**Kick-off memo: hand needle valve for chemical lines**

Builders of wet benches and chemical cabinets need a small needle valve to meter and shut off acids, bases and ultrapure water by hand. It sits in a panel, with its tubes behind and its handle in front. We plan 10,000 a year at a works cost below €25.

**It must fit**
- Straight-through 3/8 in tube, 9.53 x 6.35 mm. Sites flare it to a 10.4 mm bore, 10 mm long, with a 45 degree shoulder. Their spare nuts are 5/8-20 UN.
- A 16.5 mm panel hole, in sheet up to 6 mm thick.
- At most 100 mm along the tubes, 100 mm tall when open, and 36 mm wide across the tube line, since valves stand in close rows.

**It must do**
- Hold 6 bar at 20 °C and 3 bar at 100 °C, with no leak past the seat or to the outside.
- Pass at least 4 l/min of water, fully open, at a drop of 1 bar.
- Give at least six turns of control before full flow, and keep its setting.
- Shut tight against full pressure with 0.4 N m from the fingertips. The same twist at either end of travel must do no damage, hot or cold.
- Never come apart or spray when opened too far, even if someone has taken off the parts in front of the panel.
- Let a technician cure an outside weep by hand, in place.

**What it meets**
- HF, HCl, sulphuric acid, hydrogen peroxide, ammonia and ultrapure water, with acid fumes outside.
- No metal anywhere, and no grease.

**Who makes it**
We are plastics moulders with a few lathes. Solid sections of about 8 mm and more come out of our moulds with voids. Two people assemble by hand in a small clean room.

The designer's answer:

**What the brief loads**

I size for 7 bar cold and 3.5 bar at 120 °C, and for 0.5 N m at the handle, so that the brief's figures keep a margin. All positions below are heights over the port axis with the valve shut.

**Material and sealing principle**

1. **PFA for the structure.** It resists the whole list, hot, and can be injection moulded. PVDF suffers in strong ammonia. PTFE resists as well, but cannot be injection moulded. I take a PFA yield of 14.5 MPa and allow 60% of it, 8.7 MPa.

2. **A sliding stem with packing, not a diaphragm.** A flat plastic diaphragm travels roughly a tenth of its diameter. Six turns at 1 mm pitch would need one about 60 mm across, and the brief allows 36 mm.

**Metering and shutting are two jobs**

3. **Needle for metering, blunt cone for shut-off.** A blunt cone alone over a 4 mm orifice opens about 11 mm² per mm of lift, so the full 12.6 mm² comes in little more than one turn. A needle that also seals would wedge in the orifice. So a 16 degree needle (included angle) hangs below a 120 degree cone. The needle's root is 3.95 mm, free of the orifice by 0.05 mm on the diameter. Each turn widens the ring gap by tan 8° x 1 mm = 0.14 mm.

4. **M10 x 1 stem thread, 11.5 mm stroke.** The needle is 7.9 mm long, so control lasts 7.9 turns. A 1.5 mm pitch would give 5.3 and miss the target. The rest of the stroke lifts the tip out of the chamber. The lead angle is 2 degrees against a friction angle of 11 degrees (friction 0.2), so the thread locks itself.

5. **Seat in the body.** The inlet dips under a dividing wall, and the outlet leaves above it. The wall is 1 mm thick at the orifice and 2.4 mm at the chamber's wall. The outlet cuts into the seat, yet leaves about 1 mm of sloping face there. The needle's tip has 1 mm below it, as has the stem's collar, so the cone can follow wear and stays the only closing stop.

**A stem that cannot be wound out**

6. **Collar against a screwed-in bush.** A stop on the gland nut would be simpler, but would vanish with the nut and would load the packing. Instead a 10.65 mm collar meets a bush inside the neck. The bush's M12 x 1 thread is left-handed, so the collar's drag tightens it on opening. At 0.5 N m the thrust is about 225 N; over π/4 x (10.65² − 8.6²) = 31 mm² that is 7.3 MPa.

7. **Two PTFE wedge rings.** O-rings that survive both acids and ammonia are perfluoroelastomer, too dear for this cost aim. A plain PTFE ring must spread sideways, and the neck wall here is only 1.3 mm and gives way. Two rings meeting on a 45 degree cone wedge out against the neck and in against the shank. They start 0.08 mm tight on both.

8. **Ribbed gland nut with a follower.** It is tightened by hand in front of the panel and has about 1.4 mm left for creep. Some 150 N on π/4 x (12.2² − 8.4²) = 61 mm² gives 2.4 MPa on the packing.

**Stem and handle apart**

9. **Stem turned, handle snapped on.** In one moulding, the 10.65 mm collar would hold voids, and bush, packing and gland nut could not pass the handle. So the 8.4 mm shank ends in four keyways and a groove 0.2 mm deep. The groove is the stem's weakest round section: √3 x 16 x 500 / (π x 8³) = 8.6 MPa at 0.5 N m.

10. **Three-lobed handle, 32 mm swing.** A lever would need less force but overruns the 36 mm width. At 16 mm radius, 0.4 N m takes 25 N.

**Ports and panel**

11. **Noses and nuts.** Each 10.4 mm nose has a 45 degree tip, and the nut's 45 degree cone clamps the flare on it. Nearly nine turns of thread engage. The nut's ribs reach 11.5 mm from the port axis. The panel therefore bears on a flange face at 13.5 mm, 2 mm clear.

12. **M16 x 1 neck** for the 16.5 mm hole. Between flange and gland nut there is 15.5 mm: 6 mm of panel nut and 9.5 mm of room for the sheet, or about 8 mm once the gland is fully taken up.

**Making it at 10,000 a year**

- **Body: injection moulded.** Milled from a block of 78 x 19 x 59.5 mm it would use 190 g of PFA for a piece of about 30 g, which the cost aim rules out. The jaws part in the plane of the tee. Side cores form the bores and noses, so no parting line crosses a nose. The right-hand and left-hand threads inside the neck need two unscrewing cores, one inside the other.
- **Body counterbore: reamed to 10.7 mm.** Half a degree of draft over its 15 mm would change the diameter by 0.26 mm, against a collar play of 0.05 mm.
- **Stem: turned from PFA rod, keyways milled.** Needle, cone, thread and collar are cut in one chucking; the sealing shank comes last, so no jaw marks it.
- **Packing rings: turned from virgin PTFE rod,** with bore, cone and outside in one chucking.
- **Handle, stop bush, gland, panel and tube nuts: injection moulded PFA.** The nuts leave on unscrewing cores, so their ribs and flats follow the draw and carry draft. Two jaws form the bush's thread.
- **Bought parts: none.** Only resin and rod come in.

**Order of assembly**

1. Wash, dry and inspect every piece.
2. Run the panel nut down the neck.
3. Screw in the stem, cone clear of the seat.
4. Drop the stop bush over the shank and screw it anticlockwise onto its ledge.
5. Press in the lower ring, hollow cone up, then the upper ring, cone down.
6. Tighten the gland nut and snap on the handle.
7. Turn to both stops, test seat and gland under pressure, then fit the tube nuts loosely.

**Check against the brief**

| Target | Verdict |
|---|---|
| Tube, flare and 5/8-20 UN nuts | Met: 10.4 mm nose, 10 mm long, 45 degree tip, 5/8-20 UN port thread |
| 16.5 mm hole, 6 mm sheet | Met; at least 8 mm of room |
| 100 mm long, 100 mm tall open, 36 mm wide | Met: 87.6, 89 and 32 mm |
| 6 bar cold, 3 bar at 100 °C, no leak | To be tested. At 7 bar the liquid puts 0.7 x 12.2 / (2 x 1.3) = 3.3 MPa in the neck; with the packing's squeeze I estimate 6 MPa |
| 4 l/min at 1 bar | To be tested; 12.6 mm² x 14.1 m/s x 0.5 gives about 5 l/min |
| Six turns of control | Met: 7.9 |
| Setting stays | Met by the self-locking thread; the packing adds friction |
| Shuts tight with 0.4 N m | To be tested; turning against 7 bar should take 0.2 N m, or 0.34 with the tightest packing |
| 0.4 N m at either end, no damage | Cold: not yet met; the stop sees 180 N / 31 mm² = 5.8 MPa at friction 0.2, but about 11 MPa at 0.1, and the seat then about 10 MPa: under yield, but over my 8.7 MPa. Hot: missed; seat and stop can bed in, so a hot valve must be shut lightly. Before release, both need broader faces that bear 0.4 N m hot and cold. The stem's groove, at 8.6 x 0.4 / 0.5 = 6.9 MPa, and its keyed end must also be worked out with the hot yield |
| Cannot come apart or spray, even with the front parts off | Stem: met; its stop stays with the gland nut off. Spray: missed; without that nut, 7 bar puts 0.7 x 61 = 43 N on packing rings held only by their press fit. Before release, they need a holder that stays in the neck when the nut comes off and keeps them in at 7 bar |
| Outside weep cured by hand | To be tested; the gland nut turns by hand in front of the panel and has about 1.4 mm of take-up |
| Listed chemicals, no metal, no grease | Met: only PFA and PTFE |
| €25 | Not costed; the moulded body and PTFE packing serve it |

The model does not yet have either change called for before release: its seat and stop do not have the broader faces, and it lacks the holder for the packing rings.

**Trade-offs I accept**

- The stem's keyed end yields at about 0.9 N m by estimate, so the handle is for fingertips only.
- Fully open, 7 mm of stem thread stays engaged, short for plastic. At 225 N its shear is about 2.3 MPa.
- Handle and gland nut must come off to mount the valve, with no pressure in it.
- The stem thread is wetted, and a little liquid stays above the collar after draining.
- A scored seat means a new body.
- Published PFA shrinkage runs to 4.5%. The first mouldings must prove the fits.

design.py (build123d, millimetres) builds the pieces and their assembly, and ends with product, the parts list, where each made piece names the folder of its shop programs. Its other words: bodies: what moves as one, the first standing still; joins: how the copies of a body hold; joints: a tree, each at 0 in the pose drawn; holds_by: the pair that keeps a setting, or hand, or load; stops: copies that meet at the end of a range; order: each copy with the way it comes from, and how far; show: about six seconds of the product at work; stands: false if it is held, hung or bolted down; mounted: what a wall, door or bench holds; comes_out: pulls right out; yearly: how many are made in a year; spec: the ratings, loads, sizes and flows of such a product.

FILE: design.py
from math import radians, tan

from build123d import *


DRAFT, BORE_DRAFT = 0.6, 0.5  # degrees
SLOPE = tan(radians(DRAFT))
PLAY, CLOSE_PLAY = 0.2, 0.05  # on the diameter: moulded running fits; stop collar and needle

# Threads: major diameter, pitch
PORT_D, PORT_PITCH = 15.875, 1.27  # 5/8-20 UN, the flare port for 3/8 in tube
NECK_D, NECK_PITCH = 16, 1  # M16 x 1, for a 16.5 panel hole
STEM_D, STEM_PITCH = 10, 1  # M10 x 1
BUSH_D, BUSH_PITCH = 12, 1  # M12 x 1 left-hand, so that opening against the stop bush tightens it
LEAD_IN, EDGE = 0.6, 0.3  # chamfers at the start of a thread and of a fit

# Body: x from the stem's axis, z from the ports' axis
AXIS_Z = 12  # ports' axis over the foot of the boss
BOSS_D, BOSS_EDGE = 11, 0.8
RUN_D, RISER_D, BLEND = 15, 14.8, 0.4
COLLAR_D, COLLAR_FROM, COLLAR_TO = 18.4, 8.8, 11.2
PORT_FROM, PORT_TO = 13.5, 29
NOSE_D, NOSE_TIP_D, NOSE_TAPER, NOSE_TO = 10.4, 8.8, 0.8, 39  # 45 degree tip; takes flared 3/8 x 1/4 in tube
BORE_D = 6.35  # the tube's bore at the seat, drafted wider toward the nose
FLANGE_D, FLANGE_FROM, FLANGE_TO = 19, 10.5, 13.5  # the panel bears on it
NECK_TO = 47.5
ORIFICE_D, SEAT_Z, SEAT_ANGLE = 4, 0.4, 60  # the seat rises from the orifice to the chamber's wall
INLET_RAMP, OUTLET_RAMP, RAMP_ANGLE = (5, -0.6), (2.3, -2), 60  # (x, z) where each bore's slope begins
WELL_DEPTH = 8.5  # room for the needle in the boss
CHAMBER_D, CHAMBER_TO = 8.8, 3.7
GUIDE_D, GUIDE_FROM = 10.7, 23  # reamed counterbore that guides the stop collar
BOX_D, BOX_FROM = 12.2, 42.5  # packing box

# In the neck: a bush that stops the stem, and on it the packing
BUSH_H, NOTCH_W, NOTCH_H = 4.5, 1.5, 1  # notches for a tubular key
BUSH_Z = BOX_FROM - BUSH_H
PACKING_H, PACKING_GRIP = 4, 0.08  # two rings, tight on shank and box before the gland nut squeezes them

# Nuts: z from the open end; ribs are count, width, height and where they end
RIB_FROM, RIB_RAMP, RIB_EDGE, RIM_EDGE = 1, 1.8, 0.5, 0.8
RIB_CREST = RIB_FROM + RIB_RAMP  # the widest line, drafted both ways from here
TUBE_NUT_D, TUBE_NUT_H, TUBE_NUT_EDGE, TUBE_NUT_X = 21.2, 26, 2.5, 17.8
TUBE_NUT_RIBS = (8, 4.6, 0.9, 22.5)
TUBE_NUT_THREAD = 15.5
FLARE_ROOM_D, SHOULDER_TO, SHOULDER_EDGE, TUBE_HOLE_D = 14.2, 22.6, 0.4, 9.9
SHOULDER_FROM = SHOULDER_TO - (FLARE_ROOM_D - TUBE_HOLE_D) / 2  # parallel to the nose's tip
GLAND_D, GLAND_H, GLAND_EDGE, GLAND_Z = 19.2, 22.5, 1, 29
GLAND_RIBS = (6, 4, 0.8, 19.5)
GLAND_HOLE_D = 10.7
GLAND_ROOF = 20  # stands clear of the neck, so that the packing can be taken up
FOLLOWER_TIP, FOLLOWER_LAND = BOX_FROM + PACKING_H - GLAND_Z, 3  # sleeve on the packing; its land guides the shank
PANEL_NUT_AF, PANEL_NUT_H, PANEL_NUT_EDGE, PANEL_NUT_Z = 20, 6, 0.3, 17.5

# Stem and handle, shut: z from the ports' axis
STROKE = 11.5
HANDLE_TOP, HANDLE_T, HANDLE_EDGE = 65.5, 3.2, 0.5
LOBES, LOBE_R, LOBE_W, LOBE_CORNER, WAIST_R = 3, 16, 7.2, 1.5, 8.4
HUB_FOOT_D, HUB_D, HUB_H = 9.4, 14, 2.3
SHANK_D, SHANK_TO = 8.4, HANDLE_TOP - HANDLE_T - HUB_H
STEM_TOP = 64.3
SLOT_W, SLOT_H, SLOT_ROOT = 1.8, 2.7, 2  # the handle's ribs drive four keyways in the stem's end
BEAD, BEAD_LEAD, BEAD_LAND, BEAD_GAP = 0.2, 0.6, 0.4, 3  # four beads in the hub snap into a groove in the shank
STOP_D, STOP_H = GUIDE_D - CLOSE_PLAY, 2.5  # collar that meets the stop bush when open
STOP_TO = BUSH_Z - STROKE
STOP_FROM = STOP_TO - STOP_H
RELIEF_D, RELIEF_W = 8.6, 2  # ends the thread
PILOT_D, PILOT_TO = 8.4, 4.5  # plain length between the shut-off cone and the thread
NEEDLE_D, NEEDLE_ANGLE, NEEDLE_TIP = ORIFICE_D - CLOSE_PLAY, 8, -7.5

# Packing rings, z from the bush: they meet on a 45 degree cone that wedges the lower on the box and the upper on the shank
PACKING_BORE, PACKING_D = SHANK_D - PACKING_GRIP, BOX_D + PACKING_GRIP
WEDGE_FROM, LIP = 1, 0.3  # the cone's height at the bore, and the land at each ring's tip
WEDGE_TO = WEDGE_FROM + (PACKING_D - PACKING_BORE) / 2

# Turn of each piece about its own axis, degrees
HANDLE_TURN, GLAND_TURN, PANEL_NUT_TURN, INLET_NUT_TURN, OUTLET_NUT_TURN = -105, -20, 23, -25, 30


def on_seat(d):
    """The point (radius, z) at that diameter of the seat and of the stem's shut-off cone."""
    return d / 2, SEAT_Z + (d - ORIFICE_D) / 2 / tan(radians(SEAT_ANGLE))


def needle_r(z):
    """Radius of the metering needle."""
    r, root = on_seat(NEEDLE_D)
    return r + (z - root) * tan(radians(NEEDLE_ANGLE))


def revolved(*points):
    """A solid of revolution about Z through (radius, z) points."""
    with BuildPart() as solid:
        with BuildSketch(Plane.XZ):
            Polygon(*points, align=None)
        revolve(axis=Axis.Z)
    return solid.part


def four_slots(width, depth, top):
    """Round-ended slots that run outward from SLOT_ROOT."""
    with BuildPart() as slots:
        with BuildSketch(Plane.XY.offset(top)):
            with PolarLocations(SLOT_ROOT + BUSH_D / 2, 4):
                SlotOverall(BUSH_D, width)
        extrude(amount=-depth)
    return slots.part


def body_outside():
    with BuildPart() as tee:
        # Boss, panel flange and threaded neck
        add(revolved(
            (0, -AXIS_Z), (BOSS_D / 2 - AXIS_Z * SLOPE, -AXIS_Z), (BOSS_D / 2, 0),
            (RISER_D / 2, 0), (RISER_D / 2, FLANGE_FROM), (FLANGE_D / 2, FLANGE_FROM), (FLANGE_D / 2, FLANGE_TO),
            (NECK_D / 2, FLANGE_TO), (NECK_D / 2, NECK_TO - LEAD_IN), (NECK_D / 2 - LEAD_IN, NECK_TO), (0, NECK_TO)))
        fillet(tee.edges().filter_by(GeomType.CIRCLE).sort_by(Axis.Z)[0], BOSS_EDGE)
        # Arms: collar, thread and flare nose
        arm = revolved(
            (0, 0), (RUN_D / 2, 0), (RUN_D / 2, COLLAR_FROM),
            (COLLAR_D / 2, COLLAR_FROM), (COLLAR_D / 2, COLLAR_TO), (RUN_D / 2, COLLAR_TO),
            (RUN_D / 2, PORT_FROM - LEAD_IN), (PORT_D / 2, PORT_FROM),
            (PORT_D / 2, PORT_TO - LEAD_IN), (PORT_D / 2 - LEAD_IN, PORT_TO),
            (NOSE_D / 2 + (NOSE_TO - PORT_TO) * SLOPE, PORT_TO), (NOSE_D / 2, NOSE_TO - NOSE_TAPER),
            (NOSE_TIP_D / 2, NOSE_TO), (0, NOSE_TO))
        with Locations(Rot(Y=90), Rot(Y=-90) * Rot(Z=180)):
            add(arm)
        # Blends at the collars and under the flange
        rings = tee.edges().filter_by(GeomType.CIRCLE)
        fillet([e for e in rings if round(abs(e.arc_center.X), 1) in (COLLAR_FROM, COLLAR_TO)
                or round(e.arc_center.Z, 1) == FLANGE_FROM], BLEND)
    return tee.part


def neck_bore(guide=(GUIDE_D, GUIDE_D)):
    """Well, seat, chamber, stem thread, counterbore (across its foot and its top), bush thread and packing box."""
    return revolved(
        (0, -WELL_DEPTH), (ORIFICE_D / 2 - WELL_DEPTH * SLOPE, -WELL_DEPTH),
        on_seat(ORIFICE_D), on_seat(CHAMBER_D), (CHAMBER_D / 2, CHAMBER_TO),
        (STEM_D / 2, CHAMBER_TO), (STEM_D / 2, GUIDE_FROM), (guide[0] / 2, GUIDE_FROM), (guide[1] / 2, BUSH_Z),
        (BUSH_D / 2, BUSH_Z), (BUSH_D / 2, BOX_FROM), (BOX_D / 2, BOX_FROM),
        (BOX_D / 2, NECK_TO - EDGE), (BOX_D / 2 + EDGE / 2, NECK_TO), (0, NECK_TO))


def port_bore(ramp):
    """The inlet, which dips under the seat; turned over, it is the outlet."""
    x, z = ramp
    mouth = BORE_D / 2 + NOSE_TO * tan(radians(BORE_DRAFT))
    with BuildPart() as bore:
        add(revolved((0, 0), (BORE_D / 2, 0), (mouth, NOSE_TO), (0, NOSE_TO)), rotation=(0, 90, 0))
        with BuildSketch(Plane.XZ):
            Polygon((0, z - x * SLOPE), ramp, (x + BORE_D / tan(radians(RAMP_ANGLE)), z + BORE_D), (0, z + BORE_D), align=None)
        extrude(amount=BORE_D, both=True, mode=Mode.SUBTRACT)
    return bore.part


def make_body():
    with BuildPart() as body:
        add(body_outside())
        add(neck_bore(), mode=Mode.SUBTRACT)
        add(port_bore(INLET_RAMP), mode=Mode.SUBTRACT)
        add(port_bore(OUTLET_RAMP), rotation=(0, 180, 0), mode=Mode.SUBTRACT)
    return body.part


def needle_end():
    """Needle, shut-off cone, pilot and the start of the thread, as (radius, z)."""
    return [(needle_r(NEEDLE_TIP), NEEDLE_TIP), on_seat(NEEDLE_D), on_seat(PILOT_D),
            (PILOT_D / 2, PILOT_TO), (STEM_D / 2, PILOT_TO + LEAD_IN)]


def handle_end():
    """Shank, groove for the handle's bead and lead-in, as (radius, z)."""
    r, land = SHANK_D / 2, SHANK_TO + BEAD_LEAD
    return [(r, STOP_TO), (r, SHANK_TO), (r - BEAD, land), (r - BEAD, land + BEAD_LAND), (r, land + BEAD_LAND + BEAD),
            (r, STEM_TOP - LEAD_IN), (r - EDGE, STEM_TOP)]


def make_stem():
    # Too thick to mould solid with its handle, so turned from rod with the handle snapped on
    relief = STOP_FROM - RELIEF_W
    with BuildPart() as stem:
        add(revolved(
            (0, NEEDLE_TIP), *needle_end(), (STEM_D / 2, relief), (RELIEF_D / 2, relief), (RELIEF_D / 2, STOP_FROM),
            (STOP_D / 2 - EDGE, STOP_FROM), (STOP_D / 2, STOP_FROM + EDGE), (STOP_D / 2, STOP_TO), *handle_end(), (0, STEM_TOP)))
        add(four_slots(SLOT_W, SLOT_H, STEM_TOP), mode=Mode.SUBTRACT)
    return stem.part


def make_stop_bush():
    bore, r = (SHANK_D + PLAY) / 2, BUSH_D / 2
    with BuildPart() as bush:
        add(revolved((bore, 0), (r - EDGE, 0), (r, EDGE), (r, BUSH_H), (bore, BUSH_H)))
        add(four_slots(NOTCH_W, NOTCH_H, BUSH_H), rotation=(0, 0, 45), mode=Mode.SUBTRACT)
    return bush.part


def make_packing():
    bore, r, top = PACKING_BORE / 2, PACKING_D / 2, WEDGE_TO - LIP
    return revolved((bore, 0), (r - EDGE, 0), (r, EDGE), (r, top), (r - LIP, top), (bore, WEDGE_FROM))


def make_upper_packing():
    bore, r, tip = PACKING_BORE / 2, PACKING_D / 2, WEDGE_FROM + LIP
    return revolved((bore, tip), (bore + LIP, tip), (r, WEDGE_TO), (r, PACKING_H), (bore, PACKING_H))


def make_handle():
    step = 360 / LOBES
    lobe = [Vector(LOBE_R, -LOBE_W / 2), Vector(LOBE_R, LOBE_W / 2),
            Vector(WAIST_R, 0).rotate(Axis.Z, step / 2), Vector(LOBE_R, -LOBE_W / 2).rotate(Axis.Z, step)]
    with BuildPart() as handle:
        # Blunt lobes with hollow flanks
        with BuildSketch(Plane.XY.offset(HUB_H)) as plate:
            with BuildLine():
                for k in range(LOBES):
                    points = [p.rotate(Axis.Z, k * step) for p in lobe]
                    Line(*points[:2])
                    ThreePointArc(*points[1:])
            make_face()
            fillet(plate.vertices(), LOBE_CORNER)
        extrude(amount=HANDLE_T, taper=2 * DRAFT)
        fillet(handle.edges().group_by(Axis.Z)[-1], HANDLE_EDGE)
        # Hub; its socket, ribs and bead are the counterpart of the stem's end
        add(revolved((0, 0), (HUB_FOOT_D / 2, 0), (HUB_D / 2, HUB_H), (0, HUB_H)))
        with Locations((0, 0, -SHANK_TO)):
            add(make_stem(), mode=Mode.SUBTRACT)
        # The bead is left off at the ribs, where the hub cannot give
        with BuildSketch():
            Rectangle(HUB_D, BEAD_GAP)
            Rectangle(BEAD_GAP, HUB_D)
            Circle(SHANK_D / 2, mode=Mode.INTERSECT)
        extrude(amount=BEAD_LEAD + BEAD_LAND + BEAD, mode=Mode.SUBTRACT)
    return handle.part


def ribbed_cap(d, height, edge, ribs):
    """The outside of a hand nut."""
    count, width, rise, end = ribs
    r, crest = d / 2, d / 2 + rise
    with BuildPart() as rib:
        # Round-edged, and sloping into the barrel at both ends
        for z, top in ((RIB_FROM, r - RIB_EDGE), (RIB_CREST, crest), (end - RIB_RAMP, crest), (end, r - RIB_EDGE)):
            draft = abs(z - RIB_CREST) * SLOPE
            with BuildSketch(Plane.XY.offset(z)) as section:
                Circle(top - draft)
                with Locations((r, 0)):
                    Rectangle(width, width - 2 * draft, mode=Mode.INTERSECT)
                fillet(section.vertices().group_by(Axis.X)[1], RIB_EDGE)
        loft(ruled=True)
    with BuildPart() as cap:
        add(revolved((0, 0), (r - RIB_CREST * SLOPE, 0), (r, RIB_CREST), (r - height * SLOPE, height), (0, height)))
        fillet(cap.edges().sort_by(Axis.Z)[-1], edge)
        fillet(cap.edges().sort_by(Axis.Z)[0], RIM_EDGE)
        with PolarLocations(0, count):
            add(rib.part)
    return cap.part


def make_tube_nut():
    with BuildPart() as nut:
        add(ribbed_cap(TUBE_NUT_D, TUBE_NUT_H, TUBE_NUT_EDGE, TUBE_NUT_RIBS))
        # Thread, room for the flare, the cone that clamps it, and tube hole
        add(revolved(
            (0, 0), (PORT_D / 2 + LEAD_IN, 0), (PORT_D / 2, LEAD_IN), (PORT_D / 2, TUBE_NUT_THREAD),
            (FLARE_ROOM_D / 2 + (SHOULDER_FROM - TUBE_NUT_THREAD) * SLOPE, TUBE_NUT_THREAD),
            (FLARE_ROOM_D / 2, SHOULDER_FROM), (TUBE_HOLE_D / 2, SHOULDER_TO),
            (TUBE_HOLE_D / 2 - (TUBE_NUT_H - SHOULDER_TO) * SLOPE, TUBE_NUT_H), (0, TUBE_NUT_H)), mode=Mode.SUBTRACT)
        fillet(nut.edges().filter_by_position(Axis.Z, SHOULDER_TO - 0.01, SHOULDER_TO + 0.01), SHOULDER_EDGE)
    return nut.part


def make_gland_nut():
    bore, follower = (SHANK_D + PLAY) / 2, (BOX_D - PLAY) / 2
    with BuildPart() as nut:
        add(ribbed_cap(GLAND_D, GLAND_H, GLAND_EDGE, GLAND_RIBS))
        # Thread, and the follower that hangs from the roof into the packing box
        add(revolved(
            (0, 0), ((NECK_D + LEAD_IN) / 2, 0), (NECK_D / 2, LEAD_IN), (NECK_D / 2, GLAND_ROOF - LEAD_IN),
            (NECK_D / 2 - LEAD_IN, GLAND_ROOF), (follower + (GLAND_ROOF - FOLLOWER_TIP) * SLOPE, GLAND_ROOF),
            (follower, FOLLOWER_TIP), (bore, FOLLOWER_TIP), (bore, FOLLOWER_TIP + FOLLOWER_LAND),
            (GLAND_HOLE_D / 2, GLAND_H), (0, GLAND_H)), mode=Mode.SUBTRACT)
        fillet(nut.edges().filter_by_position(Axis.Z, GLAND_ROOF - 0.01, GLAND_ROOF + 0.01), EDGE)
    return nut.part


def make_panel_nut():
    with BuildPart() as nut:
        with BuildSketch():
            RegularPolygon(PANEL_NUT_AF / 2, 6, major_radius=False)
        extrude(amount=PANEL_NUT_H, taper=DRAFT)
        chamfer(nut.edges().group_by(Axis.Z)[-1], PANEL_NUT_EDGE)
        mouth = NECK_D / 2 + LEAD_IN
        add(revolved((0, 0), (mouth, 0), (NECK_D / 2, LEAD_IN), (NECK_D / 2, PANEL_NUT_H - LEAD_IN),
                     (mouth, PANEL_NUT_H), (0, PANEL_NUT_H)), mode=Mode.SUBTRACT)
    return nut.part


def thread(male, d, pitch, start, end, way=(0, 0, 1), **hand):
    return {"male": male, "d": d, "pitch": pitch, "from": [start * w for w in way], "to": [end * w for w in way], **hand}


THREADS = {
    "Body": [thread(True, PORT_D, PORT_PITCH, PORT_FROM, PORT_TO, (1, 0, 0)),
             thread(True, PORT_D, PORT_PITCH, PORT_FROM, PORT_TO, (-1, 0, 0)),
             thread(True, NECK_D, NECK_PITCH, FLANGE_TO, NECK_TO),
             thread(False, STEM_D, STEM_PITCH, CHAMBER_TO, GUIDE_FROM),
             thread(False, BUSH_D, BUSH_PITCH, BUSH_Z, BOX_FROM, left=True)],
    "Stop bush": [thread(True, BUSH_D, BUSH_PITCH, 0, BUSH_H, left=True)],
    "Stem": [thread(True, STEM_D, STEM_PITCH, PILOT_TO, STOP_FROM - RELIEF_W)],
    "Gland nut": [thread(False, NECK_D, NECK_PITCH, 0, GLAND_ROOF - LEAD_IN)],
    "Panel nut": [thread(False, NECK_D, NECK_PITCH, 0, PANEL_NUT_H)],
    "Tube nut": [thread(False, PORT_D, PORT_PITCH, 0, TUBE_NUT_THREAD)],
}

if __name__ == "__main__":
    tube_nut = make_tube_nut()
    assembly = Compound(children=[
        Location((0, 0, AXIS_Z)) * make_body(),  # Body-1
        Location((0, 0, AXIS_Z), (0, 0, HANDLE_TURN)) * make_stem(),  # Stem-1
        Location((0, 0, AXIS_Z + SHANK_TO), (0, 0, HANDLE_TURN)) * make_handle(),  # Handle-1
        Location((0, 0, AXIS_Z + BUSH_Z)) * make_stop_bush(),  # Stop bush-1
        Location((0, 0, AXIS_Z + BOX_FROM)) * make_packing(),  # Packing-1
        Location((0, 0, AXIS_Z + BOX_FROM)) * make_upper_packing(),  # Upper packing-1
        Location((0, 0, AXIS_Z + GLAND_Z), (0, 0, GLAND_TURN)) * make_gland_nut(),  # Gland nut-1
        Location((0, 0, AXIS_Z + PANEL_NUT_Z), (0, 0, PANEL_NUT_TURN)) * make_panel_nut(),  # Panel nut-1
        Location((TUBE_NUT_X, 0, AXIS_Z), (0, 90, INLET_NUT_TURN)) * tube_nut,  # Tube nut-1
        Location((-TUBE_NUT_X, 0, AXIS_Z), (0, -90, OUTLET_NUT_TURN)) * tube_nut,  # Tube nut-2
    ])

BAR, COLD_C, HOT_C = 7, 17, 120  # working pressure when cold; half of it when hot
# Ends of travel, degrees
OPEN = 360 * STROKE / STEM_PITCH
ON_FLANGE = 360 * (FLANGE_TO - PANEL_NUT_Z) / NECK_PITCH
ON_GLAND = 360 * (GLAND_Z - PANEL_NUT_H - PANEL_NUT_Z) / NECK_PITCH
FLARE_GAP = TUBE_NUT_X + SHOULDER_TO - NOSE_TO + (TUBE_HOLE_D - NOSE_TIP_D) / 2  # the tube's wall fills it in use
ON_NOSE = round(-360 * FLARE_GAP / PORT_PITCH)
NUT_OFF = round(360 * (PORT_TO - TUBE_NUT_X) / PORT_PITCH)
PFA = {"material": "PFA", "finish": "#e6edf7 translucent plastic"}

product = {
    "name": "PFA flare needle valve, 3/8 in",
    "yearly": 10000,
    "pieces": {
        "Body": {"folder": "body", **PFA, "threads": THREADS["Body"]},
        "Stem": {"folder": "stem", **PFA, "threads": THREADS["Stem"]},
        "Handle": {"folder": "handle", **PFA},
        "Stop bush": {"folder": "stop_bush", **PFA, "threads": THREADS["Stop bush"]},
        "Packing": {"folder": "packing", "material": "PTFE", "finish": "white plastic"},
        "Upper packing": {"folder": "upper_packing", "material": "PTFE", "finish": "white plastic"},
        "Gland nut": {"folder": "gland_nut", **PFA, "threads": THREADS["Gland nut"]},
        "Panel nut": {"folder": "panel_nut", **PFA, "threads": THREADS["Panel nut"]},
        "Tube nut": {"folder": "tube_nut", **PFA, "threads": THREADS["Tube nut"]},
    },
    # The gland nut is screwed tight and can be taken up as the packing creeps; it counts as fixed
    "bodies": {"valve": ["Body-1", "Stop bush-1", "Packing-1", "Upper packing-1", "Gland nut-1"], "stem": ["Stem-1", "Handle-1"],
               "panel nut": ["Panel nut-1"], "inlet nut": ["Tube nut-1"], "outlet nut": ["Tube nut-2"]},
    "joins": [["Handle-1", "Stem-1", "snap"], ["Packing-1", "Body-1", "press"], ["Upper packing-1", "Body-1", "press"]],
    "joints": [
        # The thread locks itself and the packing adds friction. The cone on its seat is the only closing stop:
        # needle, thread and collar each have 1 mm left to follow it as it wears
        {"name": "needle", "type": "screw", "on": "valve", "moves": "stem", "at": [0, 0, AXIS_Z + GUIDE_FROM],
         "axis": [0, 0, 1], "pitch": STEM_PITCH, "range": [0, OPEN], "holds_by": ["Upper packing-1", "Stem-1"]},
        # In use these nuts tighten on the panel and the flared tubes, which are left out
        {"name": "panel nut", "type": "screw", "on": "valve", "moves": "panel nut", "at": [0, 0, AXIS_Z + PANEL_NUT_Z],
         "axis": [0, 0, 1], "pitch": NECK_PITCH, "range": [ON_FLANGE, ON_GLAND]},
        *[{"name": nut, "type": "screw", "on": "valve", "moves": nut, "at": [side * TUBE_NUT_X, 0, AXIS_Z],
           "axis": [side, 0, 0], "pitch": PORT_PITCH, "range": [ON_NOSE, NUT_OFF], "comes_out": True}
          for nut, side in (("inlet nut", 1), ("outlet nut", -1))],
    ],
    "stops": [{"joint": "needle", "at": 0, "between": ["Stem-1", "Body-1"]},
              {"joint": "needle", "at": OPEN, "between": ["Stem-1", "Stop bush-1"]},
              {"joint": "panel nut", "at": ON_FLANGE, "between": ["Panel nut-1", "Body-1"]}],
    "order": [
        {"put": ["Body-1"]},
        {"put": ["Panel nut-1"], "from": [0, 0, 1], "travel": 35},
        {"put": ["Stem-1"], "from": [0, 0, 1], "travel": 60},
        {"put": ["Stop bush-1"], "from": [0, 0, 1], "travel": 30},
        {"put": ["Packing-1"], "from": [0, 0, 1], "travel": 25},
        {"put": ["Upper packing-1"], "from": [0, 0, 1], "travel": 25},
        {"put": ["Gland nut-1"], "from": [0, 0, 1], "travel": 40},
        {"put": ["Handle-1"], "from": [0, 0, 1], "travel": 10},
        {"put": ["Tube nut-1"], "from": [1, 0, 0], "travel": 25},
        {"put": ["Tube nut-2"], "from": [-1, 0, 0], "travel": 25},
    ],
    "show": [{"move": {"needle": OPEN}, "seconds": 3}, {"move": {"needle": 720}, "seconds": 2},
             {"move": {"needle": 0}, "seconds": 1.5}],
    "stands": False,
    "mounted": ["Body-1"],
    "spec": {
        "size": [2 * (TUBE_NUT_X + TUBE_NUT_H), None, AXIS_Z + HANDLE_TOP],
        "bar": BAR, "range_c": [COLD_C, HOT_C], "bar_at_c": [[BAR, COLD_C], [BAR / 2, HOT_C]],
        "wetted": ["Body-1", "Stem-1", "Stop bush-1", "Packing-1", "Upper packing-1"],
        "meets": ["HF", "HCl", "H2SO4", "H2O2", "NH4OH", "ultrapure water"],
        "mates": [["Body-1", "flare 3/8 (5/8-20)", [NOSE_TO, 0, AXIS_Z], [1, 0, 0]],
                  ["Body-1", "flare 3/8 (5/8-20)", [-NOSE_TO, 0, AXIS_Z], [-1, 0, 0]],
                  ["Body-1", "M16x1", [0, 0, AXIS_Z + FLANGE_TO], [0, 0, 1]]],
        "flows": [{"of": "water", "bar": BAR, "in": [NOSE_TO - 1, 0, AXIS_Z], "out": [1 - NOSE_TO, 0, AXIS_Z],
                   "open": {"needle": OPEN}, "shut": {"needle": 0}, "bore": ORIFICE_D}],
        # The handle is for fingertips: the stem's end yields at about 0.9 N m
        "loads": [{"in": "Body-1", "bar": BAR}, {"joint": "needle", "newton_metres": 0.5},
                  {"joint": "inlet nut", "newton_metres": 0.9}],
    },
}
